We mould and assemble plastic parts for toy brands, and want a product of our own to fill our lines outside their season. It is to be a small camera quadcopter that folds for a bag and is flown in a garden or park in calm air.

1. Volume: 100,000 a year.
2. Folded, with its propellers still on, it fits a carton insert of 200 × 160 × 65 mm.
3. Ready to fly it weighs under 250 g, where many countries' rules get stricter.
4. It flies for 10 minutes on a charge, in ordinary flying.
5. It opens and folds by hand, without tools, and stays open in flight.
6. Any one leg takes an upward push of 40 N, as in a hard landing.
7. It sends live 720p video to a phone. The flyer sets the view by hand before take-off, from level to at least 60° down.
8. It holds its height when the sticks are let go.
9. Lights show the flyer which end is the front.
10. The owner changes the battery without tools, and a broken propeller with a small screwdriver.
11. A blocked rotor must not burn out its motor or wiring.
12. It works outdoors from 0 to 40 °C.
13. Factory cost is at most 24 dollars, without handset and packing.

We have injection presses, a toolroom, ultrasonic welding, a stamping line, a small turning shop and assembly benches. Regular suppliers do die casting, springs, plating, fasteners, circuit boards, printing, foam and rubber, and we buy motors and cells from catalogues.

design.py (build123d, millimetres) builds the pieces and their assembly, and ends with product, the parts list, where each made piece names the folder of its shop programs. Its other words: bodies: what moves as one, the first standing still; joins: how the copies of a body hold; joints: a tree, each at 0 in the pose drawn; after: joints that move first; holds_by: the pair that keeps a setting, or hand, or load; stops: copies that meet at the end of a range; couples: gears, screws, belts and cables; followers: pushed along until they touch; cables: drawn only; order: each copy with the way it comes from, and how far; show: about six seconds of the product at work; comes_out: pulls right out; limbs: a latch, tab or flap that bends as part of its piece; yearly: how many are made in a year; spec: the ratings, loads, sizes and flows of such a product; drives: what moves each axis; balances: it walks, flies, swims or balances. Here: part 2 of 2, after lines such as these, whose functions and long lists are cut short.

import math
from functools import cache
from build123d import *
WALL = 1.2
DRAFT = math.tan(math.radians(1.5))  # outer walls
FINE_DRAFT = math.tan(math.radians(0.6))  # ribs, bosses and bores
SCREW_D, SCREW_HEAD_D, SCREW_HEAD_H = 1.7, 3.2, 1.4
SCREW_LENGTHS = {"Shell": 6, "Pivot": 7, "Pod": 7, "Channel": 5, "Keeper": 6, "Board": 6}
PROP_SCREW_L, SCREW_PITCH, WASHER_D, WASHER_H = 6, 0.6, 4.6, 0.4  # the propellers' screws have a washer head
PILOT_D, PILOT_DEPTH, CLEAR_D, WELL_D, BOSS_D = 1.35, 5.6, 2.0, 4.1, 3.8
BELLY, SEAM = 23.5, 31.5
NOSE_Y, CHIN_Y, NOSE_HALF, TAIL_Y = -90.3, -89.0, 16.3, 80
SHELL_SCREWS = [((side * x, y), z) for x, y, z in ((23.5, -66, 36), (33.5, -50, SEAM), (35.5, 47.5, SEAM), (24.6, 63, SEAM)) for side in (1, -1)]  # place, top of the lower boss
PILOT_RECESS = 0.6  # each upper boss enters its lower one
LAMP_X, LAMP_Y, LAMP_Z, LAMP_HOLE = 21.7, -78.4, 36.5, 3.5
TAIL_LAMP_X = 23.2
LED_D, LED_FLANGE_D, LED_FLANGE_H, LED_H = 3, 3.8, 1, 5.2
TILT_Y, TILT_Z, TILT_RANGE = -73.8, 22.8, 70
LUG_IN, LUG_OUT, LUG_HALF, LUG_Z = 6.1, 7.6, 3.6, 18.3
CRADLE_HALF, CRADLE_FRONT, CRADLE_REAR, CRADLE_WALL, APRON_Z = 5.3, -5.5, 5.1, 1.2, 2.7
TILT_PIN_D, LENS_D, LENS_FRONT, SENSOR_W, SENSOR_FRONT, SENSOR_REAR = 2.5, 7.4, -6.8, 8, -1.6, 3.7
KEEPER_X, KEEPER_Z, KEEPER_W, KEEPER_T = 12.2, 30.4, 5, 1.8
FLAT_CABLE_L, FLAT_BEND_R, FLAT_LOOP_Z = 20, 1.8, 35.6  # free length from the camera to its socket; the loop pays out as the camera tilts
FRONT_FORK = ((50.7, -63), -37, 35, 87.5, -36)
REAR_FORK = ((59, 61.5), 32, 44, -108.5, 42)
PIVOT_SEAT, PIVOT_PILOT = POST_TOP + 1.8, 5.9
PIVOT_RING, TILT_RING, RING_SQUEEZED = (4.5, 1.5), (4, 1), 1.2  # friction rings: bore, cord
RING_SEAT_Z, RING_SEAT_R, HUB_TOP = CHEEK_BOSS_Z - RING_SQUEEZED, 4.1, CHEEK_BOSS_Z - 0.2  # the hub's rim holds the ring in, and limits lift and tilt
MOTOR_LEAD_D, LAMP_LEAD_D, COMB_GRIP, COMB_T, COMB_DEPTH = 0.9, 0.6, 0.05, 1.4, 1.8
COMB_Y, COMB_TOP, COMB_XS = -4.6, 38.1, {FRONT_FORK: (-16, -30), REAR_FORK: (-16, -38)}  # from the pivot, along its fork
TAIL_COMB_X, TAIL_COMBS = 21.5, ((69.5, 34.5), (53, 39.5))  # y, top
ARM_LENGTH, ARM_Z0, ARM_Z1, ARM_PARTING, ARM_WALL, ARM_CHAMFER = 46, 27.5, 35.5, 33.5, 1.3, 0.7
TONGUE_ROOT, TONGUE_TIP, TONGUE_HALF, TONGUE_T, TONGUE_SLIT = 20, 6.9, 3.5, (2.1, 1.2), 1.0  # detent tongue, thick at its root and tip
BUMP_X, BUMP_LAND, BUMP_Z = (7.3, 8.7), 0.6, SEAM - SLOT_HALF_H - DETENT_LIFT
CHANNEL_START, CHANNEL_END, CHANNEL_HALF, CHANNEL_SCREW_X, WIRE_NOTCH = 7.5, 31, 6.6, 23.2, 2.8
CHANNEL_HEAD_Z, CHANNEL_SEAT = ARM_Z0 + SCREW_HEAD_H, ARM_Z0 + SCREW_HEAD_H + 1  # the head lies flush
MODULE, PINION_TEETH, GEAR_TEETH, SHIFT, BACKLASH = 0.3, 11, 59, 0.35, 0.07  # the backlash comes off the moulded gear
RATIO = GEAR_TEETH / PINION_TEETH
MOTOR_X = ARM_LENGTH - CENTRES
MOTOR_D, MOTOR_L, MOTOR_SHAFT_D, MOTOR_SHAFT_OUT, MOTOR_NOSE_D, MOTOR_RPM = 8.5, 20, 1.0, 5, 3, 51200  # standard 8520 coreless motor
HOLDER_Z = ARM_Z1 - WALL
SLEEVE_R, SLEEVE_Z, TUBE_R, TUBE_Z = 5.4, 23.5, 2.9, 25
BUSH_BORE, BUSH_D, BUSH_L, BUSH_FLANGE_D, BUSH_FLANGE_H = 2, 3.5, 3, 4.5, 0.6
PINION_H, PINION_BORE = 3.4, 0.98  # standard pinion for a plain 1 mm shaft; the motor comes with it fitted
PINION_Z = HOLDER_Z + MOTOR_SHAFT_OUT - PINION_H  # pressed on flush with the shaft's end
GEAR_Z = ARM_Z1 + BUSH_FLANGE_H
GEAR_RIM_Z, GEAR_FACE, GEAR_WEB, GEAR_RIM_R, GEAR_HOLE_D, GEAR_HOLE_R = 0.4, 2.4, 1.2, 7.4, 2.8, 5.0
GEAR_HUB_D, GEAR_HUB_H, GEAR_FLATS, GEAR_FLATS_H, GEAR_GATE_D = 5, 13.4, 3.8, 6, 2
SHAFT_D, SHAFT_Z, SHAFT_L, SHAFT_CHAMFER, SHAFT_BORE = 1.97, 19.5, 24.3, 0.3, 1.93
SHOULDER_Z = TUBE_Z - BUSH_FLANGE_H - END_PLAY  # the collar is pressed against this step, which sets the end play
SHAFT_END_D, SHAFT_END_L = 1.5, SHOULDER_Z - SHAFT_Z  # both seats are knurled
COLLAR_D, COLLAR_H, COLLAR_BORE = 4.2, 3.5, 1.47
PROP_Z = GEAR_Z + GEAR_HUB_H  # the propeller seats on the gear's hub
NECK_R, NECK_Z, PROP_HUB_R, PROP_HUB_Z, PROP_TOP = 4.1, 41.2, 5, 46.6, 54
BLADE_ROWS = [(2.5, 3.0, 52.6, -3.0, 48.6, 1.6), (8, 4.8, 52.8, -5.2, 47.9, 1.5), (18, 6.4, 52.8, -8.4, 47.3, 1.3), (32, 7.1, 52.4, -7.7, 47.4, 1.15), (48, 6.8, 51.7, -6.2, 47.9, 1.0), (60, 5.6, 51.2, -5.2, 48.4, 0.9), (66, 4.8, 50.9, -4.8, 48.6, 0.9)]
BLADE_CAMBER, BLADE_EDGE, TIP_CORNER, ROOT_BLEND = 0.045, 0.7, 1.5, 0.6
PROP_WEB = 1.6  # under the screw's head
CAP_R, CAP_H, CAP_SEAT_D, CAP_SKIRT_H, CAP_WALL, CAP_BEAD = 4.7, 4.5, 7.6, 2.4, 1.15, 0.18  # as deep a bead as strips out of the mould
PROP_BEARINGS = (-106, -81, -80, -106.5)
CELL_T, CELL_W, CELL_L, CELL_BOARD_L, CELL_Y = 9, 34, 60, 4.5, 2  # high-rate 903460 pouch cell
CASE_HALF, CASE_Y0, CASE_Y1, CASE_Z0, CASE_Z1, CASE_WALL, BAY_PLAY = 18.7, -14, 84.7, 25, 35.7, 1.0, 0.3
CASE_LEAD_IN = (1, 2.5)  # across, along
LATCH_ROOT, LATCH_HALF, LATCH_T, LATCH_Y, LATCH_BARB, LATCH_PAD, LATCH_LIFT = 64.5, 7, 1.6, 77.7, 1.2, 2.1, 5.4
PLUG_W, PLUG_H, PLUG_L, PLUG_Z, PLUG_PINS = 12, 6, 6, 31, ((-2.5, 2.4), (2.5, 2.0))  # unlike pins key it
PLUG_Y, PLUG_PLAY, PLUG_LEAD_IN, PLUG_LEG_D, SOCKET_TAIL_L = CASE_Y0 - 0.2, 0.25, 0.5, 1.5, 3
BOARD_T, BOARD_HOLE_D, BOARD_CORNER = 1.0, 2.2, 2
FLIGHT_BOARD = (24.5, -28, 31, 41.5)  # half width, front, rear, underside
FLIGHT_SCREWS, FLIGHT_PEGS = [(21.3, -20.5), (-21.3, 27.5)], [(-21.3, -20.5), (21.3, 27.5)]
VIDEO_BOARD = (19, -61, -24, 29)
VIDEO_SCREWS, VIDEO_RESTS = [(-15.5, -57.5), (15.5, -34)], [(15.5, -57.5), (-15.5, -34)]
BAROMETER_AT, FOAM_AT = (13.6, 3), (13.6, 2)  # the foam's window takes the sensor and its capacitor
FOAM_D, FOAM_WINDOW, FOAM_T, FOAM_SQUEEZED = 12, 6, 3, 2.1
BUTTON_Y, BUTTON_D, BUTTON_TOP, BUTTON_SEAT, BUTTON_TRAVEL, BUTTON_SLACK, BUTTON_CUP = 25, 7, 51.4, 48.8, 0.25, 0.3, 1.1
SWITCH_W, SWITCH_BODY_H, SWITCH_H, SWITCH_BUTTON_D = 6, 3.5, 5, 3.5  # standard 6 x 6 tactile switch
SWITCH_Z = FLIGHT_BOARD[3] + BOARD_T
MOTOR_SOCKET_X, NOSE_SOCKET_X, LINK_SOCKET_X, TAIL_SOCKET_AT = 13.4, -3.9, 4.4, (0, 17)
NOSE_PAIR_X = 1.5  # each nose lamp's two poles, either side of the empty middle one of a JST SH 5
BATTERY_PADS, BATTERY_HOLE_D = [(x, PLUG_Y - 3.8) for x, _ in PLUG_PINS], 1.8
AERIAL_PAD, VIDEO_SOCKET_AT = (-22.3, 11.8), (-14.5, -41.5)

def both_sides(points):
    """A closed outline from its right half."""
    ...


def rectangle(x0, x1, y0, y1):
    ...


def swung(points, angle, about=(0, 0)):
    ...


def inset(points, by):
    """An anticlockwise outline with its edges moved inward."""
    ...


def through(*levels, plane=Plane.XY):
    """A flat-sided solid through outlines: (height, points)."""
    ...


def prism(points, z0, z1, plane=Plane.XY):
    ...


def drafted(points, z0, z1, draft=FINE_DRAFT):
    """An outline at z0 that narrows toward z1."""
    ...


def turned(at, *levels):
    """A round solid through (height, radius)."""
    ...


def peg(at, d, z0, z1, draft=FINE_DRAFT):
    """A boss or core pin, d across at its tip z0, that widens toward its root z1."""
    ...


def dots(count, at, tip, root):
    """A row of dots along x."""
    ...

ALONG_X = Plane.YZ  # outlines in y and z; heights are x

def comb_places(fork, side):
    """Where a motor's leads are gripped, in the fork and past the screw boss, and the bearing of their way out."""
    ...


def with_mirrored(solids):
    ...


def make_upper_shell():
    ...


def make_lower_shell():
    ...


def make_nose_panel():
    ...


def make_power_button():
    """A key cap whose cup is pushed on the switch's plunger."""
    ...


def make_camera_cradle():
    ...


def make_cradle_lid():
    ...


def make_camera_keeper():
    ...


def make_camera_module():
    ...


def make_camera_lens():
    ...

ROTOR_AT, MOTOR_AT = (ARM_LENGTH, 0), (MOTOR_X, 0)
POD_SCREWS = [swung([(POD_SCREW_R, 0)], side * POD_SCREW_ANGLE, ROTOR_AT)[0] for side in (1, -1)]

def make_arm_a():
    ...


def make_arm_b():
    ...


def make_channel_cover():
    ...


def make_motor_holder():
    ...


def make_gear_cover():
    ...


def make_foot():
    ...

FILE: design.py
# Rotor drive, each piece about its own axis

def tooth_outline(teeth, shift, backlash):
    """Teeth of 20 degrees, the first along +x; each involute flank is drawn as one arc"""
    pressure, pitch = math.radians(20), MODULE * teeth / 2
    base, root, tip = pitch * math.cos(pressure), pitch + MODULE * (shift - 1.25), pitch + MODULE * (shift + 1)
    involute = lambda angle: math.tan(angle) - angle
    thick = MODULE * (math.pi / 2 + 2 * shift * math.tan(pressure)) - backlash
    half = lambda r: thick / (2 * pitch) + involute(pressure) - involute(math.acos(min(base / r, 1)))
    at = lambda r, angle: (r * math.cos(angle), r * math.sin(angle))
    edges, step, low = [], 2 * math.pi / teeth, max(base, root)
    for middle in (k * step for k in range(teeth)):
        for side in (-1, 1):
            edges.append(Edge.make_three_point_arc(*[at(r, middle + side * half(r)) for r in (low, (low + tip) / 2, tip)]))
            if low > root:
                edges.append(Edge.make_line(at(root, middle + side * half(low)), at(low, middle + side * half(low))))
        edges.append(Edge.make_three_point_arc(*[at(tip, middle + k * half(tip)) for k in (-1, 0, 1)]))
        edges.append(Edge.make_three_point_arc(at(root, middle + half(low)), at(root, middle + step / 2), at(root, middle + step - half(low))))
    return Face(Wire(edges))


def make_pinion():
    with BuildPart() as pinion:
        extrude(tooth_outline(PINION_TEETH, SHIFT, 0), PINION_H, dir=(0, 0, 1))
        add(turned((0, 0), (0, PINION_BORE / 2), (PINION_H - 0.15, PINION_BORE / 2), (PINION_H, PINION_BORE / 2 + 0.15)), mode=Mode.SUBTRACT)
    return pinion.part


def hub_key(play, top):
    """The gear's hub with its two flats, from the gear's underside."""
    flats, shoulder = GEAR_FLATS / 2 + play, top - GEAR_FLATS_H + 2 * play
    with BuildPart() as key:
        add(turned((0, 0), (0, GEAR_HUB_D / 2 + play), (GEAR_RIM_Z + GEAR_FACE, GEAR_HUB_D / 2 + play), (top - 0.3, GEAR_HUB_D / 2 + play - 0.11), (top, GEAR_HUB_D / 2 + play - 0.4 + 4 * play)))
        add([drafted(rectangle(-4, 4, y0, y1), shoulder, top, -FINE_DRAFT) for y0, y1 in ((flats, 4), (-4, -flats))], mode=Mode.SUBTRACT)
    return key.part


def make_main_gear():
    rim_top, bore_top = GEAR_RIM_Z + GEAR_FACE, SHAFT_Z + SHAFT_L - GEAR_Z
    with BuildPart() as gear:
        extrude(Pos(0, 0, GEAR_RIM_Z) * tooth_outline(GEAR_TEETH, -SHIFT, BACKLASH), GEAR_FACE, dir=(0, 0, 1))
        recess = (GEAR_FACE - GEAR_WEB) / 2
        add([peg((0, 0), 2 * GEAR_RIM_R, GEAR_RIM_Z + recess, 0, DRAFT), peg((0, 0), 2 * GEAR_RIM_R, rim_top - recess, rim_top, DRAFT)], mode=Mode.SUBTRACT)
        with Locations((0, 0, rim_top)), PolarLocations(GEAR_HOLE_R, 6):
            Hole(GEAR_HOLE_D / 2)
        add(hub_key(0, GEAR_HUB_H))
        add(turned((0, 0), (0, SHAFT_BORE / 2 + 0.3), (0.3, SHAFT_BORE / 2), (bore_top, SHAFT_BORE / 2), (bore_top, PILOT_D / 2 + 0.05), (GEAR_HUB_H, PILOT_D / 2 - 0.01)), mode=Mode.SUBTRACT)
    return gear.part


def make_rotor_shaft():
    with BuildPart() as shaft:
        add(turned((0, 0), (0, SHAFT_END_D / 2), (SHAFT_END_L, SHAFT_END_D / 2), (SHAFT_END_L, SHAFT_D / 2), (SHAFT_L, SHAFT_D / 2)))
        rims = shaft.edges().filter_by(GeomType.CIRCLE).sort_by(Axis.Z)
        chamfer([rims[0], rims[-1]], SHAFT_CHAMFER)
    return shaft.part


def make_collar():
    with BuildPart() as collar:
        add(peg((0, 0), COLLAR_D - 0.1, 0, COLLAR_H))
        add(turned((0, 0), (0, COLLAR_BORE / 2), (COLLAR_H - 0.3, COLLAR_BORE / 2), (COLLAR_H, COLLAR_BORE / 2 + 0.08)), mode=Mode.SUBTRACT)
    return collar.part


def make_bush():
    with BuildPart() as bush:
        add(turned((0, 0), (BUSH_FLANGE_H - BUSH_L, BUSH_D / 2 - 0.2), (BUSH_FLANGE_H - BUSH_L + 0.2, BUSH_D / 2), (0, BUSH_D / 2), (0, BUSH_FLANGE_D / 2), (BUSH_FLANGE_H, BUSH_FLANGE_D / 2)))
        Hole(BUSH_BORE / 2 + 0.005)
    return bush.part


def make_motor_can():
    with BuildPart() as can:
        Cylinder(MOTOR_D / 2, MOTOR_L, align=(Align.CENTER, Align.CENTER, Align.MAX))
        fillet(can.edges().group_by(Axis.Z)[-1], 0.4)
        Cylinder(MOTOR_NOSE_D / 2, 1)
        with Locations((0, 0, -MOTOR_L)):
            Cylinder(MOTOR_D / 2 - 0.5, 0.8, mode=Mode.SUBTRACT)
        with Locations((0, 0, 0.5)):
            Hole(MOTOR_SHAFT_D / 2 + 0.03, MOTOR_L - 1.5)
    return can.part


def make_motor_shaft():
    with BuildPart() as shaft:
        with Locations((0, 0, MOTOR_SHAFT_OUT)):
            Cylinder(MOTOR_SHAFT_D / 2, MOTOR_SHAFT_OUT + MOTOR_L - 3, align=(Align.CENTER, Align.CENTER, Align.MAX))
        chamfer(shaft.edges().group_by(Axis.Z)[-1], 0.1)
    return shaft.part


# Propellers

def camber_line(row, lift=0.0):
    """Five points from the trailing to the leading edge; lift 1 is the upper skin and -1 the lower."""
    r, lead_y, lead_z, trail_y, trail_z, thick = row
    points = []
    for t, full in ((0, 0), (0.25, 0.6), (0.5, 0.95), (0.75, 1), (1, 0)):
        arch = 4 * t * (1 - t) * BLADE_CAMBER * (lead_y - trail_y)
        z = trail_z + t * (lead_z - trail_z) + arch + lift * (BLADE_EDGE + full * (thick - BLADE_EDGE)) / 2
        points.append((r, trail_y + t * (lead_y - trail_y), z))
    return points


def blade():
    sections = []
    for row in BLADE_ROWS:
        upper, lower = camber_line(row, 1), camber_line(row, -1)
        sections.append(Wire([Edge.make_spline(upper), Edge.make_line(upper[-1], lower[-1]), Edge.make_spline(lower[::-1]), Edge.make_line(lower[0], upper[0])]))
    with BuildPart() as part:
        add(Solid.make_loft(sections))
        fillet(part.faces().sort_by(Axis.X)[-1].edges().sort_by(SortBy.LENGTH)[:2], TIP_CORNER)
    return part.part


def blade_dots(count):
    """On both blades, so that the propeller stays in balance."""
    r = BLADE_ROWS[2][0]
    _, y, z = camber_line(BLADE_ROWS[2], -1)[2]
    row = dots(count, (r, y), z - 0.5, z + 0.6)
    return row + [dot.rotate(Axis.Z, 180) for dot in row]


@cache
def propeller_shape():
    waist = (PROP_HUB_Z + PROP_TOP) / 2
    with BuildPart() as propeller:
        add(turned((0, 0), (NECK_Z, NECK_R - 0.08), (PROP_HUB_Z - 0.6, NECK_R), (PROP_HUB_Z + 0.3, PROP_HUB_R - 0.06), (waist, PROP_HUB_R), (PROP_TOP, PROP_HUB_R - 0.06)))
        add([blade(), blade().rotate(Axis.Z, 180)])
        fillet([e for e in propeller.edges().filter_by(GeomType.BSPLINE) if all(math.hypot((e @ t).X, (e @ t).Y) < PROP_HUB_R + 0.05 for t in (0, 0.5, 1))], ROOT_BLEND)
        add(hub_key(0.04, GEAR_HUB_H).translate((0, 0, GEAR_Z)), mode=Mode.SUBTRACT)
        # the cap's seat with the bead that it snaps behind, and two notches to lever it off
        seat = CAP_SEAT_D / 2
        add(turned((0, 0), (PROP_Z + PROP_WEB, seat - 0.03), (PROP_TOP - 0.9, seat), (PROP_TOP - 0.6, seat - CAP_BEAD), (PROP_TOP - 0.3, seat - CAP_BEAD), (PROP_TOP, seat + 0.1)), mode=Mode.SUBTRACT)
        add([prism(rectangle(-0.8, 0.8, y - 1, y + 1), PROP_TOP - 0.4, PROP_TOP + 1) for y in (PROP_HUB_R + 0.2, -PROP_HUB_R - 0.2)], mode=Mode.SUBTRACT)
        add(peg((0, 0), GEAR_GATE_D + 0.2, PROP_Z - 1, PROP_TOP, 0), mode=Mode.SUBTRACT)  # the screw's hole also clears the gear's gate
    return propeller.part


def make_propeller_b():
    """Turns anticlockwise, seen from above."""
    with BuildPart() as propeller:
        add(propeller_shape())
        add(blade_dots(2))
    return propeller.part


def make_propeller_a():
    """Turns clockwise, seen from above."""
    with BuildPart() as propeller:
        add(propeller_shape())
        add(blade_dots(1))
        mirror(about=Plane.XZ, mode=Mode.REPLACE)
    return propeller.part


def make_cap():
    skirt, neck, inner = CAP_SEAT_D / 2 - 0.02, CAP_SEAT_D / 2 - CAP_BEAD - 0.02, CAP_SEAT_D / 2 - CAP_WALL
    with BuildPart() as cap:
        with BuildSketch(Plane.XZ):
            with BuildLine():
                Polyline((inner - 0.05, 0.6), (inner, -CAP_SKIRT_H), (neck - 0.05, -CAP_SKIRT_H), (skirt, 0.6 - CAP_SKIRT_H), (skirt, -0.9), (neck, -0.6), (neck, 0), (CAP_R, 0))
                ThreePointArc((CAP_R, 0), (CAP_R * 0.73, CAP_H * 0.7), (0.4, CAP_H))
                Polyline((0.4, CAP_H), (0, CAP_H), (0, CAP_H - 1.3), (0.4, CAP_H - 1.3))
                ThreePointArc((0.4, CAP_H - 1.3), (inner * 0.73, CAP_H - 2.1), (inner - 0.05, 0.6))
            make_face()
        revolve(axis=Axis.Z)
    return cap.part


# Battery

def plug_notch(y, play=0.0):
    """The seat of a connector's neck in a wall at y."""
    half = PLUG_W / 2 - 1 + play
    return drafted(rectangle(-half, half, y - 2, y + 2), PLUG_Z - PLUG_H / 2 + 1 - play, 40, -FINE_DRAFT)


def latch_slit():
    end = CASE_Y1 - CASE_WALL - 0.2
    return prism([(-LATCH_HALF - 1, LATCH_ROOT), (-LATCH_HALF, LATCH_ROOT), (-LATCH_HALF, end - 1), (LATCH_HALF, end - 1), (LATCH_HALF, LATCH_ROOT), (LATCH_HALF + 1, LATCH_ROOT), (LATCH_HALF + 1, end), (-LATCH_HALF - 1, end)], CASE_Z0, CASE_Z0 + 2)


CASE_OUTLINE = both_sides([(CASE_HALF - CASE_LEAD_IN[0], CASE_Y0), (CASE_HALF, CASE_Y0 + CASE_LEAD_IN[1]), (CASE_HALF, CASE_Y1)])


def nose_ramp(z, way, across):
    """What the lead-in takes off the pack's lower (-1) or upper (1) front edge."""
    along = CASE_LEAD_IN[1]
    return prism([(CASE_Y0 - along, z - 2 * way * across), (CASE_Y0 + 2 * along, z + way * across), (CASE_Y0 - along, z + way * across)], -CASE_HALF - 1, CASE_HALF + 1, ALONG_X)


def case_body(depth):
    return drafted(inset(CASE_OUTLINE, depth), CASE_Z1 + bool(depth), CASE_Z0 + depth) - nose_ramp(CASE_Z0 + 1.1 * depth, -1, CASE_LEAD_IN[0])


def make_battery_tray():
    floor, cell_end, socket_end = CASE_Z0 + CASE_WALL, CELL_Y + CELL_L + 0.6, CASE_Y0 + PLUG_L + 0.1
    with BuildPart() as tray:
        add(case_body(0))
        add(case_body(CASE_WALL), mode=Mode.SUBTRACT)
        add(drafted(rectangle(0.5 - CASE_HALF, CASE_HALF - 0.5, cell_end, cell_end + 1.1), floor - 0.3, floor + 6))
        # a braced wall behind the socket takes the push of the plug; the leads pass on each side
        top, half = PLUG_Z + PLUG_H / 2, PLUG_W / 2
        add(drafted(rectangle(-half, half, socket_end, socket_end + WALL), floor - 0.3, top))
        add([through((floor - 0.3, rectangle(x - 0.6, x + 0.6, socket_end + 0.5, socket_end + 4.8)), (top - 0.5, rectangle(x - 0.5, x + 0.5, socket_end + 0.5, socket_end + 1.6))) for x in (half - 2, 2 - half)])
        add(prism(rectangle(-LATCH_HALF - 3, LATCH_HALF + 3, cell_end + 0.5, CASE_Y1 - CASE_WALL / 2), floor - 0.3, CASE_Z0 + LATCH_T))
        add([latch_slit(), plug_notch(CASE_Y0 + CASE_WALL / 2)], mode=Mode.SUBTRACT)
        # the latch's barb with its lead-in, and the pad that a finger lifts
        add(prism([(LATCH_Y - 3.5, CASE_Z0), (LATCH_Y - 0.6, CASE_Z0 - LATCH_BARB), (LATCH_Y, CASE_Z0 - LATCH_BARB), (LATCH_Y, CASE_Z0)], 0.4 - LATCH_HALF, LATCH_HALF - 0.4, ALONG_X))
        add(drafted(rectangle(0.2 - LATCH_HALF, LATCH_HALF - 0.2, TAIL_Y + 0.7, TAIL_Y + 2.3), CASE_Z0, CASE_Z0 - LATCH_PAD, DRAFT))
    return tray.part


def make_battery_lid():
    with BuildPart() as lid:
        add(drafted(CASE_OUTLINE, CASE_Z1, CASE_Z1 + CASE_WALL, DRAFT))
        add(nose_ramp(CASE_Z1 + CASE_WALL, 1, CASE_WALL / 2), mode=Mode.SUBTRACT)
        inner = CASE_HALF - CASE_WALL - 0.1  # ribs locate it in the tray
        for x, y0, y1 in ((inner - 0.5, CASE_Y0 + 3, CASE_Y0 + 8), (inner - 4, CASE_Y0 + 1.15, CASE_Y0 + 4), (inner - 0.5, CASE_Y1 - 6, CASE_Y1 - 1.15)):
            add(with_mirrored([prism(rectangle(x - 0.5, x + 0.5, y0, y1), CASE_Z1, CASE_Z1 - 1.5)]))
        add(prism(rectangle(1.2 - PLUG_W / 2, PLUG_W / 2 - 1.2, CASE_Y0 + 0.05, CASE_Y0 + CASE_WALL), CASE_Z1, PLUG_Z + PLUG_H / 2 + 0.1))  # holds the socket down
        add(drafted(rectangle(-12, 12, TAIL_Y + 2.6, TAIL_Y + 4), CASE_Z1 + CASE_WALL, CASE_Z1 + CASE_WALL + 1.5, DRAFT))  # finger grip
    return lid.part


def make_cell():
    with BuildPart() as cell:
        Box(CELL_W, CELL_L, CELL_T, align=(Align.CENTER, Align.MIN, Align.MIN))
        fillet(cell.edges().filter_by(Axis.Y), 0.3 * CELL_T)
        with Locations((0, -CELL_BOARD_L / 2, CELL_T / 2)):
            Box(CELL_W - 1.5, CELL_BOARD_L, 3.6)  # protection board under tape
    return cell.part


def connector_body(neck):
    """A two-pole connector along +y, whose narrow front sits in a wall's notch."""
    with BuildPart() as body:
        add(prism(rectangle(1 - PLUG_W / 2, PLUG_W / 2 - 1, 0, neck), 1 - PLUG_H / 2, PLUG_H / 2))
        add(prism(rectangle(-PLUG_W / 2, PLUG_W / 2, neck, PLUG_L), -PLUG_H / 2, PLUG_H / 2))
    return body.part


def make_battery_socket():
    with BuildPart() as socket:
        add(connector_body(CASE_WALL + 0.15))
        with BuildSketch(ALONG_X):
            with Locations((PLUG_L - 2, 0)):
                Circle(1)  # a solder cup on each side
        extrude(amount=PLUG_W / 2 + SOCKET_TAIL_L, both=True)
        for x, d in PLUG_PINS:
            with Locations(Plane((x, 0, 0.5), z_dir=(0, -1, 0))):
                CounterSinkHole(d / 2 + 0.02, d / 2 + PLUG_LEAD_IN, 4.8, 90)
    return socket.part


def make_battery_plug():
    """It hangs under the flight board, which its two legs are soldered in."""
    neck, board = 1.3 + PLUG_PLAY, FLIGHT_BOARD[3] - PLUG_Z
    with BuildPart() as plug:
        add(connector_body(neck).rotate(Axis.Z, 180))
        chamfer(plug.edges().group_by(Axis.Z)[0], PLUG_LEAD_IN)
        add(prism(rectangle(-PLUG_W / 2, PLUG_W / 2, -PLUG_L, -neck), PLUG_H / 2, board))
        add([peg((x, y - PLUG_Y), PLUG_LEG_D, board + BOARD_T + 1, board, 0) for x, y in BATTERY_PADS])
        add([Solid.make_cylinder(d / 2, 4.5, Plane((x, 0, 0.5), z_dir=(0, 1, 0))) for x, d in PLUG_PINS])
        chamfer(plug.edges().group_by(Axis.Y)[-1], PLUG_LEAD_IN)
    return plug.part


# Boards and small parts

def bare_board(size, holes):
    half, front, rear, _ = size
    with BuildPart() as board:
        with BuildSketch():
            with Locations((0, (front + rear) / 2)):
                RectangleRounded(2 * half, rear - front, BOARD_CORNER)
            with Locations(*holes):
                Circle(BOARD_HOLE_D / 2, mode=Mode.SUBTRACT)
        extrude(amount=BOARD_T)
    return board.part


def make_flight_board():
    with BuildPart() as board:
        add(bare_board(FLIGHT_BOARD, FLIGHT_SCREWS + FLIGHT_PEGS))
        with Locations(*BATTERY_PADS):
            Hole(BATTERY_HOLE_D / 2)
    return board.part


def make_video_board():
    return bare_board(VIDEO_BOARD, VIDEO_SCREWS)


def make_barometer_foam():
    """A ring round the sensor; the upper shell's hood closes it, and the air passes through its open cells."""
    with BuildPart() as foam:
        with BuildSketch():
            Circle(FOAM_D / 2)
            Circle(FOAM_WINDOW / 2, mode=Mode.SUBTRACT)
        extrude(amount=FOAM_T)
    return foam.part


def make_switch_body():
    with BuildPart() as body:
        Box(SWITCH_W, SWITCH_W, SWITCH_BODY_H, align=(Align.CENTER, Align.CENTER, Align.MIN))
        with GridLocations(SWITCH_W + 1.4, 4.5, 2, 2):
            Box(1.6, 0.7, 0.3, align=(Align.CENTER, Align.CENTER, Align.MIN))
        with Locations((0, 0, SWITCH_BODY_H)):
            Hole(SWITCH_BUTTON_D / 2 + 0.1, 0.8 + BUTTON_TRAVEL)
    return body.part


def make_switch_button():
    with BuildPart() as button:
        add(peg((0, 0), SWITCH_BUTTON_D, SWITCH_BODY_H - 0.8, SWITCH_H, 0))
    return button.part


def make_led():
    with BuildPart() as led:
        add(turned((0, 0), (0, LED_FLANGE_D / 2), (LED_FLANGE_H, LED_FLANGE_D / 2), (LED_FLANGE_H, LED_D / 2), (LED_H - LED_D / 2, LED_D / 2)))
        with Locations((0, 0, LED_H - LED_D / 2)):
            Sphere(LED_D / 2)
        with GridLocations(2.5, 0, 2, 1):
            Box(0.5, 0.5, 4, align=(Align.CENTER, Align.CENTER, Align.MAX))
    return led.part


def make_ring(bore, cord):
    with BuildPart() as ring:
        Torus((bore + cord) / 2, cord / 2)
    return ring.part


def make_screw(length):
    with BuildPart() as screw:
        add(turned((0, 0), (-length, 0.15), (0.8 * SCREW_D - length, SCREW_D / 2), (0, SCREW_D / 2), (0, SCREW_HEAD_D / 2), (0.8, SCREW_HEAD_D / 2), (SCREW_HEAD_H, 1.1)))
        with Locations((0, 0, SCREW_HEAD_H)):
            Box(1.8, 0.4, 1.6, mode=Mode.SUBTRACT)
            Box(0.4, 1.8, 1.6, mode=Mode.SUBTRACT)
    return screw.part


def make_propeller_screw():
    with BuildPart() as screw:
        add(make_screw(PROP_SCREW_L))
        add(peg((0, 0), WASHER_D, 0, WASHER_H, 0))
    return screw.part


# The four corners: name, pivot, bearing of the folded arm, travel to open, hand (1 carries a clockwise rotor)
def corner(name, fork, side):
    (x, y), _, _, folded, opened = fork
    return name, (side * x, y), folded if side > 0 else 180 - folded, side * (opened - folded), side * (1 if folded > 0 else -1)


CORNERS = [corner("front right", FRONT_FORK, 1), corner("rear left", REAR_FORK, -1), corner("front left", FRONT_FORK, -1), corner("rear right", REAR_FORK, 1)]
ARMS = [Location((*pivot, 0), (0, 0, bearing)) for _, pivot, bearing, _, _ in CORNERS]
ROTOR_TURNS = [lies - bearing for lies, (_, _, bearing, _, _) in zip(PROP_BEARINGS, CORNERS)]
ROTORS = [arm * Location((*ROTOR_AT, 0), (0, 0, turn)) for arm, turn in zip(ARMS, ROTOR_TURNS)]
MOTORS = [arm * Location((*MOTOR_AT, HOLDER_Z)) for arm in ARMS]
PINIONS = [arm * Location((*MOTOR_AT, PINION_Z + PINION_H), (0, 0, -RATIO * turn)) * Rot(180, 0, 0) for arm, turn in zip(ARMS, ROTOR_TURNS)]
CAMERA = Location((0, TILT_Y, TILT_Z))
UPWARD = Rot(180, 0, 0)  # a screw driven from below

if __name__ == "__main__":
    screw, pivot_screw, pod_screw, channel_screw = (make_screw(SCREW_LENGTHS[kind]) for kind in ("Shell", "Pivot", "Pod", "Channel"))
    bush, led = make_bush(), make_led()
    arm_a, arm_b, propeller_a, propeller_b = make_arm_a(), make_arm_b(), make_propeller_a(), make_propeller_b()
    channel_cover, holder, gear_cover, foot = make_channel_cover(), make_motor_holder(), make_gear_cover(), make_foot()
    can, motor_shaft, pinion, gear = make_motor_can(), make_motor_shaft(), make_pinion(), make_main_gear()
    shaft, collar, cap, propeller_screw = make_rotor_shaft(), make_collar(), make_cap(), make_propeller_screw()
    pivot_ring, tilt_ring = make_ring(*PIVOT_RING), make_ring(*TILT_RING)
    assembly = Compound(children=[
        Location((0, 0, 0)) * make_lower_shell(),  # Lower shell-1
        Location((0, 0, 0)) * make_upper_shell(),  # Upper shell-1
        Location((0, 0, 0)) * make_nose_panel(),  # Nose panel-1
        *[Location((x, LAMP_Y + LED_FLANGE_H, LAMP_Z), (90, 0, 0)) * led for x in (LAMP_X, -LAMP_X)],  # Nose lamp
        *[Location((x, TAIL_Y - WALL - LED_FLANGE_H - 0.1, SEAM), (-90, 0, 0)) * led for x in (TAIL_LAMP_X, -TAIL_LAMP_X)],  # Tail lamp
        *[place * arm_a for place in ARMS[:2]],  # Arm A
        *[place * arm_b for place in ARMS[2:]],  # Arm B
        *[place * channel_cover for place in ARMS],  # Channel cover
        *[place * holder for place in ARMS],  # Motor holder
        *[place * gear_cover for place in ARMS],  # Gear cover
        *[place * Pos(*MOTOR_AT, 0) * foot for place in ARMS],  # Foot
        *[place * Pos(0, 0, RING_SEAT_Z + RING_SQUEEZED / 2) * pivot_ring for place in ARMS],  # Pivot ring
        *[place * can for place in MOTORS[:2]],  # Motor can A
        *[place * can for place in MOTORS[2:]],  # Motor can B

        *[place * motor_shaft for place in MOTORS[:2]],  # Motor shaft A
        *[place * motor_shaft for place in MOTORS[2:]],  # Motor shaft B
        *[place * pinion for place in PINIONS[:2]],  # Pinion A
        *[place * pinion for place in PINIONS[2:]],  # Pinion B
        *[place * Pos(*ROTOR_AT, z) * way * bush for z, way in ((ARM_Z1, Rot(0, 0, 0)), (TUBE_Z, UPWARD)) for place in ARMS],  # Bush
        *[place * Pos(0, 0, SHAFT_Z) * shaft for place in ROTORS],  # Rotor shaft
        *[place * Pos(0, 0, GEAR_Z) * gear for place in ROTORS],  # Main gear
        *[place * Pos(0, 0, SHOULDER_Z - COLLAR_H) * collar for place in ROTORS],  # Collar
        *[place * propeller_a for place in ROTORS[:2]],  # Propeller A
        *[place * propeller_b for place in ROTORS[2:]],  # Propeller B
        *[place * Pos(0, 0, PROP_TOP) * cap for place in ROTORS],  # Cap
        CAMERA * make_camera_cradle(),  # Camera cradle-1
        CAMERA * make_cradle_lid(),  # Cradle lid-1
        CAMERA * make_camera_module(),  # Camera module-1
        CAMERA * make_camera_lens(),  # Camera lens-1
        *[CAMERA * Location((side * (CRADLE_HALF + LUG_IN) / 2, 0, 0), (0, 90, 0)) * tilt_ring for side in (1, -1)],  # Tilt ring
        Location((0, TILT_Y, 0)) * make_camera_keeper(),  # Camera keeper-1
        Location((0, 0, VIDEO_BOARD[3])) * make_video_board(),  # Video board-1
        Location((0, 0, FLIGHT_BOARD[3])) * make_flight_board(),  # Flight board-1
        Location((*FOAM_AT, SWITCH_Z)) * make_barometer_foam(),  # Barometer foam-1
        Location((0, BUTTON_Y, SWITCH_Z)) * make_switch_body(),  # Power switch-1
        Location((0, BUTTON_Y, SWITCH_Z)) * make_switch_button(),  # Power switch plunger-1
        Location((0, BUTTON_Y, 0)) * make_power_button(),  # Power button-1
        Location((0, 0, 0)) * make_battery_tray(),  # Battery tray-1
        Location((0, 0, 0)) * make_battery_lid(),  # Battery lid-1
        Location((0, CELL_Y, CASE_Z0 + CASE_WALL)) * make_cell(),  # Battery cell-1
        Location((0, CASE_Y0, PLUG_Z)) * make_battery_socket(),  # Battery socket-1
        Location((0, PLUG_Y, PLUG_Z)) * make_battery_plug(),  # Battery plug-1
        *[Pos(*at, z - PILOT_RECESS - WALL) * UPWARD * screw for at, z in SHELL_SCREWS],  # Shell screw
        *[place * Pos(0, 0, PIVOT_SEAT) * pivot_screw for place in ARMS],  # Pivot screw
        *[place * Pos(*at, HOLDER_Z - WALL) * UPWARD * pod_screw for at in POD_SCREWS for place in ARMS],  # Pod screw
        *[place * Pos(CHANNEL_SCREW_X, 0, CHANNEL_HEAD_Z) * UPWARD * channel_screw for place in ARMS],  # Channel screw
        *[place * Pos(0, 0, PROP_Z + PROP_WEB) * propeller_screw for place in ROTORS],  # Propeller screw
        *[Pos(x, TILT_Y, KEEPER_Z + KEEPER_T) * screw for x in (KEEPER_X, -KEEPER_X)],  # Keeper screw
        *[Pos(*at, board[3] + BOARD_T) * screw for board, places in ((VIDEO_BOARD, VIDEO_SCREWS), (FLIGHT_BOARD, FLIGHT_SCREWS)) for at in places],  # Board screw
    ])

# Wiring

def lead(d, colour, *points):
    return {"d": d, "finish": f"{colour} pvc", "through": [[body, [round(v, 2) for v in at], [round(v, 2) for v in way]] for body, at, way in points]}


def motor_leads(index):
    """Up beside the can, along the beam, round the hub, through the top cheek and two combs, and into the board's socket.
    Each pair leaves its arm so that the span to the first comb is as long open as folded; it bows in the cheek on the way."""
    name, pivot, bearing, _, hand = CORNERS[index]
    side, front = math.copysign(1, pivot[0]), pivot[1] < 0
    on_arm = lambda at, way: (f"{name} arm", (*swung([(at[0], hand * at[1])], bearing, pivot)[0], at[2]), (*swung([(way[0], hand * way[1])], bearing)[0], way[2]))
    places, outward = comb_places(FRONT_FORK if front else REAR_FORK, side)
    edge, inward = (FLIGHT_BOARD[1], 1) if front else (FLIGHT_BOARD[2], -1)
    leads = []
    for pole, colour in zip((1, -1), ("red", "blue") if hand < 0 else ("white", "black")):  # the first lead goes to the socket's plus
        off = -pole * hand * MOTOR_LEAD_D / 2
        round_hub = lambda angle, z: (*swung([(6.5 + off, 0)], angle)[0], z)
        run = [((MOTOR_X + 1.4, off, HOLDER_Z - MOTOR_L + 0.4), (0, 0, -1)), ((MOTOR_X - 1.7, off, 11.2), (-1, 0, 0)), ((MOTOR_X - 4.8, off, 14.3), (0, 0, 1)), ((MOTOR_X - 4.8, off, 28.3), (0, 0, 1)),
               ((MOTOR_X - 7.6, 0.3 + off, 31.3), (-1, 0.3, 0.1)), ((CHANNEL_SCREW_X, 3.1 + off, 32), (-1, 0.3, 0)), ((9, 4.2 + off, 32), (-1, 0.1, 0)),
               (round_hub(65, 31), (-0.9, 0.4, -0.15)), (round_hub(103, 30.5), (-1, -0.2, 0)), (round_hub(132, 33.8), (0, 0, 1))]
        points = [on_arm(*p) for p in run]
        points += [("body", (*swung([(0, -hand * off)], outward, at)[0], COMB_TOP - COMB_DEPTH + MOTOR_LEAD_D / 2 + 0.05), (*swung([(-1, 0)], outward)[0], 0)) for at in places]
        x = side * MOTOR_SOCKET_X - pole * inward
        leads.append(lead(MOTOR_LEAD_D, colour, *points, ("body", (x, edge - 4 * inward, SWITCH_Z + 1), (0, inward, 0)), ("body", (x, edge, SWITCH_Z + 1), (0, inward, 0))))
    return leads


def lamp_leads():
    leads = []
    for side in (1, -1):
        for pin, colour in ((1, "red"), (-1, "black")):
            x, pole_x = side * LAMP_X + 1.25 * pin, NOSE_SOCKET_X + side * NOSE_PAIR_X + 0.5 * pin
            leads.append(lead(LAMP_LEAD_D, colour, ("body", (x, LAMP_Y + 5, LAMP_Z), (0, 1, 0)), ("body", (side * 14 + 0.5 * pin, -62, 39), (-0.6 * side, 0.8, 0.1)),
                              ("body", (pole_x, -38, 43.5), (0, 1, 0.1)), ("body", (pole_x, FLIGHT_BOARD[1], SWITCH_Z + 1.5), (0, 1, 0))))
            x, (sx, sy) = side * TAIL_LAMP_X + 1.25 * pin, TAIL_SOCKET_AT
            run = [((x, TAIL_Y - 6.3, SEAM), (0, -1, 0)), *[((side * TAIL_COMB_X + pin * LAMP_LEAD_D / 2, y, top - COMB_DEPTH + LAMP_LEAD_D), (0, -1, 0)) for y, top in TAIL_COMBS]]
            run += [((side * 16 + 0.4 * pin, 40, 44.5), (-0.5 * side, -1, 0.3)), ((side * 8.5 + 0.4 * pin, 24, 48 - 0.35 * pin * side), (-0.1 * side, -1, 0.1))]
            run += [((side * 4.5, sy + 0.4 * pin * side, 49.8 - 0.35 * pin * side), (-side, -0.1, 0)), ((sx + side + 0.5 * pin, sy, SWITCH_Z + 4.3), (0, 0, -1))]
            leads.append(lead(LAMP_LEAD_D, colour, *[("body", *p) for p in run]))
    return leads


def supply_leads():
    """From the ends of the cell's protection board to the socket's cups; they are soldered and sleeved before both go into the tray."""
    cup = PLUG_W / 2 + SOCKET_TAIL_L
    return [lead(2, colour, ("battery", (side * (cup + 6), CELL_Y - CELL_BOARD_L, CASE_Z0 + CASE_WALL + CELL_T / 2), (0, -1, 0)), ("battery", (side * cup, CASE_Y0 + PLUG_L - 2, PLUG_Z), (-side, 0, 0)))
            for side, colour in ((-1, "black"), (1, "red"))]


def signal_leads():
    top = VIDEO_BOARD[3] + BOARD_T
    link = [lead(0.6, colour, ("body", (VIDEO_SOCKET_AT[0], VIDEO_SOCKET_AT[1] + k, top + 4.3), (0, 0, 1)), ("body", (-8, VIDEO_SOCKET_AT[1] + k, 38.5), (1, 0, 0.1)), ("body", (LINK_SOCKET_X - k, -35, 42), (0.1, 1, 0.3)),
                 ("body", (LINK_SOCKET_X - k, FLIGHT_BOARD[1], SWITCH_Z + 1.5), (0, 1, 0))) for k, colour in zip((-1.5, -0.5, 0.5, 1.5), ("red", "black", "yellow", "white"))]
    y, z, r = TILT_Y + CRADLE_REAR + 0.4, TILT_Z + 3.6, FLAT_BEND_R
    loop = [((0, y + r, z + r), (0, 0, 1)), ((0, y + r, FLAT_LOOP_Z - r), (0, 0, 1)), ((0, y + 2 * r, FLAT_LOOP_Z), (0, 1, 0)), ((0, y + 3 * r, FLAT_LOOP_Z - r), (0, 0, -1))]
    flat = lead(0.2, "brown", ("camera", (0, TILT_Y + SENSOR_REAR, z), (0, 1, 0)), ("camera", (0, y, z), (0, 1, 0)),
                *[("body", *p) for p in loop], ("body", (0, VIDEO_BOARD[1] + 0.5, top + 0.8), (0, 1, 0)))
    # the aerial is a quarter-wave wire with a free end
    aerial = lead(0.6, "grey", ("body", (*AERIAL_PAD, FLIGHT_BOARD[3]), (0, 0, -1)), ("body", (-23.5, AERIAL_PAD[1] - 4, 36), (0, -1, 0)), ("body", (-23.5, AERIAL_PAD[1] - 26, 36), (0, -1, 0)))
    return [*link, flat, aerial]


# The product

NUMBERS = range(1, 5)
NAMES = [c[0] for c in CORNERS]
ARM_COPIES = ["Arm A-1", "Arm A-2", "Arm B-1", "Arm B-2"]
PROPELLER_COPIES = ["Propeller A-1", "Propeller A-2", "Propeller B-1", "Propeller B-2"]
CANS, MOTOR_SHAFTS, PINION_COPIES = ([f"{part} {hand}-{n}" for hand in "AB" for n in (1, 2)] for part in ("Motor can", "Motor shaft", "Pinion"))
EACH = list(zip(NUMBERS, NAMES, ARM_COPIES, PROPELLER_COPIES, ARMS))
OPEN = {f"{name} fold": travel for name, _, _, travel, _ in CORNERS}
FRONT_OPEN = {**{k: v for k, v in OPEN.items() if "front" in k}, "front right rotor": 60, "front left rotor": -60}  # blades out of the rear arms' way
BLADES_APART = {"front left rotor": 6, "rear left rotor": 7.5}  # the left blades lie over each other until a finger parts them
FOLDS_AFTER = {"front right": {}, "front left": BLADES_APART, "rear right": FRONT_OPEN, "rear left": FRONT_OPEN}
UP, DOWN = [0, 0, 1], [0, 0, -1]
# The gears reverse the turn: a motor of hand A, anticlockwise seen from its shaft, drives a clockwise rotor.
MOTOR = {hand: f"coreless motor 8.5 x 20, shaft 1, 3.7 V, {MOTOR_RPM} rpm, {sense}, with brass pinion (module {MODULE}, {PINION_TEETH} teeth), {colours} 24 AWG leads and 2-pole 5 A plug"
         for hand, sense, colours in (("A", "anticlockwise (CCW)", "white and black"), ("B", "clockwise (CW)", "red and blue"))}
CAMERA_UNIT = f"camera module 2 MP 720p, 120 degree lens, 8 x 8, 24-way flat cable of {FLAT_CABLE_L} mm free length, 0.15 W"
SWITCH = "tactile switch 6 x 6 x 5, surface mount, 1.6 N"


def moulded(name, material="ABS", finish="black plastic"):
    return {name: {"folder": name.lower().replace(" ", "_"), "material": material, "finish": finish}}


def spot(place, x, y, z):
    return [round(v, 3) for v in (place * Pos(x, y, z)).position]


def put(copies, way, travel):
    return {"put": [copies] if isinstance(copies, str) else copies, "from": way, "travel": travel}


def copies(name, count):
    return [f"{name}-{n + 1}" for n in range(count)]


def arm_steps(n, name, arm):
    drive = [{"put": [f"Motor holder-{n}"]}, put(f"Bush-{n}", UP, 6), put(f"Bush-{n + 4}", DOWN, 6),
             put([CANS[n - 1], MOTOR_SHAFTS[n - 1], PINION_COPIES[n - 1]], DOWN, 20),
             {"group": f"{name} shaft", "steps": [{"put": [f"Rotor shaft-{n}"]}, put(f"Main gear-{n}", UP, 10)]}, put(f"@{name} shaft", UP, 24), put(f"Collar-{n}", DOWN, 12)]
    return [{"put": [arm]}, put(f"Foot-{n}", DOWN, 8), {"group": f"{name} drive", "steps": drive}, put(f"@{name} drive", UP, 28), put(f"Channel cover-{n}", UP, 14),
            put(f"Channel screw-{n}", DOWN, 10), put(f"Gear cover-{n}", UP, 16), put([f"Pod screw-{n}", f"Pod screw-{n + 4}"], DOWN, 26)]


def detent(name, arm, place):
    half, root = TONGUE_HALF + 0.2, TONGUE_ROOT - 0.3
    return {"name": f"{name} detent", "of": arm, "box": [[TONGUE_TIP - 0.2, -half, BUMP_Z - 0.1], [root, half, ARM_Z0 + TONGUE_T[0] + 0.1]],
            "at": spot(place, root, 0, ARM_Z0 + TONGUE_T[0] / 2), "axis": list(Plane(place).y_dir), "range": [0, 4.6]}


def spin(turns):
    return {f"{name} rotor": -hand * 360 * turns for name, _, _, _, hand in CORNERS}


product = {
    "name": "Foldable WiFi camera quadcopter",
    "yearly": 100000,
    "pieces": {
        **moulded("Lower shell"), **moulded("Upper shell"), **moulded("Nose panel"), **moulded("Power button"),
        **moulded("Arm A"), **moulded("Arm B"), **moulded("Channel cover"), **moulded("Motor holder", "PA6-GF30"), **moulded("Gear cover"),
        **moulded("Foot", "TPE", "black rubber"), **moulded("Main gear", "acetal (POM)"), **moulded("Collar", "acetal (POM)", "white plastic"),
        **moulded("Propeller A", "PP"), **moulded("Propeller B", "PP"), **moulded("Cap", "ABS", "chrome"),
        **moulded("Camera cradle"), **moulded("Cradle lid"), **moulded("Camera keeper"), **moulded("Battery tray"), **moulded("Battery lid"),
        "Rotor shaft": {"folder": "rotor_shaft", "material": "stainless steel 304", "finish": "stainless steel"},
        "Flight board": {"folder": "flight_board", "material": "FR4", "finish": "green"},
        "Video board": {"folder": "video_board", "material": "FR4", "finish": "green"},
        "Barometer foam": {"folder": "barometer_foam", "material": "foam", "finish": "dark grey foam"},
        **{f"Motor can {hand}": {"bought": name, "material": "steel, nickel plated", "finish": "nickel", "grams": 5.5} for hand, name in MOTOR.items()},
        **{f"Motor shaft {hand}": {"bought": name, "material": "stainless steel", "finish": "steel", "grams": 0.13} for hand, name in MOTOR.items()},
        **{f"Pinion {hand}": {"bought": name, "material": "brass", "finish": "brass", "grams": 0.26} for hand, name in MOTOR.items()},
        "Bush": {"bought": "flanged sintered bush 2 x 3.5 x 3, flange 4.5 x 0.6", "material": "sintered bronze", "finish": "bronze", "grams": 0.15},
        "Pivot ring": {"bought": "ORING {}x{}".format(*PIVOT_RING), "material": "rubber NBR", "finish": "black rubber"},
        "Tilt ring": {"bought": "ORING {}x{}".format(*TILT_RING), "material": "rubber NBR", "finish": "black rubber"},
        "Nose lamp": {"bought": "LED 3", "finish": "clear"},
        "Tail lamp": {"bought": "LED 3", "finish": "#c0281e plastic"},
        "Camera module": {"bought": CAMERA_UNIT, "material": "PC", "finish": "black plastic", "grams": 0.9},
        "Camera lens": {"bought": CAMERA_UNIT, "material": "glass", "finish": "#b0304c glass", "grams": 0.01},
        "Power switch": {"bought": SWITCH, "material": "PA6", "finish": "black plastic", "grams": 0.2},
        "Power switch plunger": {"bought": SWITCH, "material": "PA6", "finish": "black plastic", "grams": 0.03},
        "Battery cell": {"bought": "high-rate lithium polymer pouch cell 903460, 3.7 V, 1.8 Ah, 20 C, with 20 A protection board and thermistor", "material": "foil pouch, lithium polymer", "finish": "silver foil", "grams": 38},
        "Battery socket": {"bought": "2-pole keyed battery socket with side cups, 20 A", "material": "PA6", "finish": "red plastic", "grams": 0.9},
        "Battery plug": {"bought": "2-pole keyed battery plug, angled, for board mounting, 20 A", "material": "PA6", "finish": "red plastic", "grams": 1.4},
        "Propeller screw": {"bought": f"washer-head tapping screw {SCREW_D} x {PROP_SCREW_L}, head {WASHER_D}", "material": "steel", "finish": "blackened steel", "grams": 0.17,
                            "threads": [{"male": True, "d": SCREW_D, "pitch": -SCREW_PITCH, "from": [0, 0, 0], "to": [0, 0, -PROP_SCREW_L]}]},
        **{f"{kind} screw": {"bought": f"TAPPING {SCREW_D}x{length}", "finish": "blackened steel"} for kind, length in SCREW_LENGTHS.items()},
    },
    "bodies": {
        "body": ["Lower shell-1", "Upper shell-1"],
        **{f"{name} arm": [arm, CANS[n - 1], *[f"{kind}-{n}" for kind in ("Channel cover", "Motor holder", "Gear cover", "Foot", "Pivot ring", "Channel screw")],
                           *[f"{kind}-{k}" for kind in ("Bush", "Pod screw") for k in (n, n + 4)]] for n, name, arm, _, _ in EACH},
        **{f"{name} rotor": [propeller, *[f"{kind}-{n}" for kind in ("Rotor shaft", "Main gear", "Collar", "Cap", "Propeller screw")]] for n, name, _, propeller, _ in EACH},
        **{f"{name} motor": [MOTOR_SHAFTS[n - 1], PINION_COPIES[n - 1]] for n, name, _, _, _ in EACH},
        "camera": ["Camera cradle-1", "Cradle lid-1", "Camera module-1", "Camera lens-1", *copies("Tilt ring", 2)],
        "button": ["Power button-1", "Power switch plunger-1"],
        "battery": ["Battery tray-1", "Battery lid-1", "Battery cell-1", "Battery socket-1"],
    },
    "joins": [
        *[[f"{a}-{n + more}", f"{b}-{n}", "press"] for n in NUMBERS for a, more, b in (("Bush", 0, "Motor holder"), ("Bush", 4, "Motor holder"), ("Main gear", 0, "Rotor shaft"), ("Collar", 0, "Rotor shaft"))],
        *[[can, f"Motor holder-{n}", "press"] for n, can in zip(NUMBERS, CANS)],
        ["Power button-1", "Power switch plunger-1", "press"],
        *[[f"Cap-{n}", propeller, "snap"] for n, _, _, propeller, _ in EACH],
        *[[f"Foot-{n}", arm, "snap"] for n, _, arm, _, _ in EACH],
        *[[lamp, "Nose panel-1", "glue"] for lamp in copies("Nose lamp", 2)],
        *[[lamp, "Lower shell-1", "glue"] for lamp in copies("Tail lamp", 2)],
        ["Cradle lid-1", "Camera cradle-1", "glue"],
        ["Barometer foam-1", "Flight board-1", "glue"],
        ["Power switch-1", "Flight board-1", "solder"],
        ["Battery lid-1", "Battery tray-1", "weld"],
        ["Battery cell-1", "Battery tray-1", "glue"],
        ["Battery socket-1", "Battery tray-1", "glue"],
        ["Battery plug-1", "Flight board-1", "solder"],
    ],
    "joints": [
        # The rotors don't lock the arms: "after" only says what a hand moves out of the blades' way first
        *[{"name": f"{name} fold", "type": "hinge", "on": "body", "moves": f"{name} arm", "at": spot(place, 0, 0, SEAM), "axis": UP, "range": sorted([0, OPEN[f"{name} fold"]]),
           "holds_by": [f"Pivot ring-{n}", "Upper shell-1"], "after": FOLDS_AFTER[name]} for n, name, _, _, place in EACH],
        *[{"name": f"{name} rotor", "type": "hinge", "on": f"{name} arm", "moves": f"{name} rotor", "at": spot(place, *ROTOR_AT, GEAR_Z), "axis": UP, "after": OPEN} for _, name, _, _, place in EACH],
        *[{"name": f"{name} motor", "type": "hinge", "on": f"{name} arm", "moves": f"{name} motor", "at": spot(place, *MOTOR_AT, HOLDER_Z), "axis": UP} for _, name, _, _, place in EACH],
        {"name": "camera tilt", "type": "hinge", "on": "body", "moves": "camera", "at": [0, TILT_Y, TILT_Z], "axis": [1, 0, 0], "range": [0, TILT_RANGE], "holds_by": ["Tilt ring-1", "Lower shell-1"]},
        {"name": "power button", "type": "slide", "on": "body", "moves": "button", "at": [0, BUTTON_Y, BUTTON_SEAT], "axis": DOWN, "range": [0, BUTTON_TRAVEL], "holds_by": ["Power switch plunger-1", "Power switch-1"]},
        {"name": "battery slide", "type": "slide", "on": "body", "moves": "battery", "at": [0, TAIL_Y, SEAM], "axis": [0, 1, 0], "range": [0, TAIL_Y - CASE_Y0], "comes_out": True,
         "after": {"battery latch": LATCH_LIFT}, "holds_by": ["Battery tray-1", "Lower shell-1"]},
    ],
    "limbs": [
        *[detent(name, arm, place) for _, name, arm, _, place in EACH],
        {"name": "battery latch", "of": "Battery tray-1", "box": [[-LATCH_HALF - 0.3, LATCH_ROOT + 0.3, CASE_Z0 - LATCH_PAD - 0.1], [LATCH_HALF + 0.3, CASE_Y1 - CASE_WALL - 0.7, CASE_Z0 + LATCH_T + 0.1]],
         "at": [0, LATCH_ROOT + 0.3, CASE_Z0 + LATCH_T / 2], "axis": [1, 0, 0], "range": [0, LATCH_LIFT]},
    ],
    "followers": [{"joint": f"{name} detent", "between": [f"{name} detent", "Lower shell-1"], "toward": -1} for _, name, arm, _, _ in EACH],
    "stops": [
        *[{"joint": f"{name} fold", "at": at, "between": [arm, "Lower shell-1"]} for _, name, arm, _, _ in EACH for at in (0, OPEN[f"{name} fold"])],
        *[{"joint": "camera tilt", "at": at, "between": ["Cradle lid-1", "Camera keeper-1"]} for at in (0, TILT_RANGE)],
        {"joint": "power button", "at": BUTTON_TRAVEL, "between": ["Power switch plunger-1", "Power switch-1"]},
        {"joint": "battery slide", "at": 0, "between": ["Battery tray-1", "Lower shell-1"]},
    ],
    "couples": [{"follows": f"{name} motor", "drive": f"{name} rotor", "ratio": -RATIO, "between": [PINION_COPIES[n - 1], f"Main gear-{n}"]} for n, name, _, _, _ in EACH],
    # Hovering at 200 g takes 5.6 mN m and 1.75 A a rotor at 5,800 rpm. With 0.34 ohm in each winding, 0.045 in its leads, switch and shunt, and 0.025 in pack and plug,
    # full throttle gives 1.6 times the weight on a full cell (2.7 A a motor), 1.4 at half charge and 1.3 at 3.7 V. Rated is 2.2 A; peak is the board's limit of 4.2 A.
    "drives": [{"joint": f"{name} rotor", "by": [CANS[n - 1], MOTOR_SHAFTS[n - 1]], "rated": 0.007, "peak": 0.014, "speed": round(0.8 * MOTOR_RPM / RATIO * 6), "brake": False} for n, name, _, _, _ in EACH],
    "balances": True,
    # Rails and what they feed
    #   VBAT 3.7 V, 7.6 A hovering, 11.5 A at full throttle, 17.5 A at peak: cell (36 A) and its protection board -> two 2 mm leads (18 AWG) -> socket and plug (20 A) on the flight board
    #     four motors, 2.2 A rated, 4.2 A peak: one MOSFET, freewheel diode and 10 milliohm shunt each -> 5 A socket -> two 0.9 mm leads (24 AWG)
    #       each shunt has its own analogue input; the controller shortens the pulses at 4.2 A, and stops all motors when one stays there for 0.3 s (a blocked rotor)
    #     nose and tail lamps, 5 mA each: one MOSFET -> a 5-pole socket (nose; its plug is too wide for the link's sockets) and a 4-pole one (tail) -> 0.6 mm leads
    #   5 V, 0.4 A: step-up converter on the flight board, which holds it however far VBAT sags -> 4-pole link (supply, ground, wake-up, serial line) -> video board
    #   3.0 V, 40 mA: regulator on the flight board, switched on by the power button -> controller, motion sensor, barometer, radio
    #   3.3 V, 0.5 A: step-down converter on the video board -> WiFi module
    #   2.8 and 1.2 V: two regulators on the 3.3 V rail -> the camera's analogue part and core, through its flat cable
    # On a long press the controller lets the 3.0 V rail drop, and the gates' pull-downs stop all motors. Only pulling the battery opens VBAT.
    "cables": [*[cable for index in range(4) for cable in motor_leads(index)], *lamp_leads(), *supply_leads(), *signal_leads()],
    "order": [
        {"put": ["Lower shell-1"]},
        {"group": "camera", "steps": [{"put": ["Camera cradle-1"]}, put(["Camera module-1", "Camera lens-1"], UP, 12), put("Cradle lid-1", UP, 6), put("Tilt ring-1", [1, 0, 0], 5), put("Tilt ring-2", [-1, 0, 0], 5)]},
        put("@camera", UP, 30), put("Camera keeper-1", UP, 22), put(copies("Keeper screw", 2), UP, 20),
        put("Video board-1", UP, 18), put(["Board screw-1", "Board screw-2"], UP, 20),
        put(copies("Tail lamp", 2), UP, 16),
        {"group": "nose", "steps": [{"put": ["Nose panel-1"]}, put(copies("Nose lamp", 2), [0, 1, 0], 10)]}, put("@nose", UP, 16),
        *[step for n, name, arm, _, _ in EACH for step in ({"group": f"{name} arm", "steps": arm_steps(n, name, arm)}, put(f"@{name} arm", UP, 45))],
        put(copies("Pivot ring", 4), UP, 16),
        {"group": "flight board", "steps": [{"put": ["Flight board-1"]}, put(["Power switch-1", "Power switch plunger-1"], UP, 6), put("Battery plug-1", DOWN, 6),
                                            put("Barometer foam-1", UP, 6), put("Power button-1", UP, 6)]},
        put("@flight board", UP, 22), put(["Board screw-3", "Board screw-4"], UP, 15),
        put("Upper shell-1", UP, 25), put(copies("Shell screw", 8), DOWN, 42), put(copies("Pivot screw", 4), UP, 25),
        *[put(propeller, UP, 16) for propeller in PROPELLER_COPIES[::-1]], put(copies("Propeller screw", 4), UP, 12), put(copies("Cap", 4), UP, 6),
        {"group": "battery", "steps": [{"put": ["Battery tray-1"]}, put(["Battery cell-1", "Battery socket-1"], UP, 14), put("Battery lid-1", UP, 6)]},
        put("@battery", [0, 1, 0], 103),
    ],
    "show": [
        {"move": BLADES_APART, "seconds": 0.2},
        {"move": FRONT_OPEN, "seconds": 1},
        {"move": {**{k: v for k, v in OPEN.items() if "rear" in k}, "rear left rotor": 0}, "seconds": 1},
        {"move": {"power button": BUTTON_TRAVEL}, "seconds": 0.2},
        {"move": {"power button": 0}, "light": True, "seconds": 0.2},
        {"move": {**spin(3), "camera tilt": TILT_RANGE}, "seconds": 1.8, "steady": True},
        {"move": {**spin(7), "camera tilt": 0}, "seconds": 1.8, "steady": True},
    ],
    "spec": {"size": [None, 175, 60], "grams": 180, "volts": 3.7, "watts": 30, "run_hours": 0.17, "use": "toy, outdoor", "celsius": [0, 40]},
}
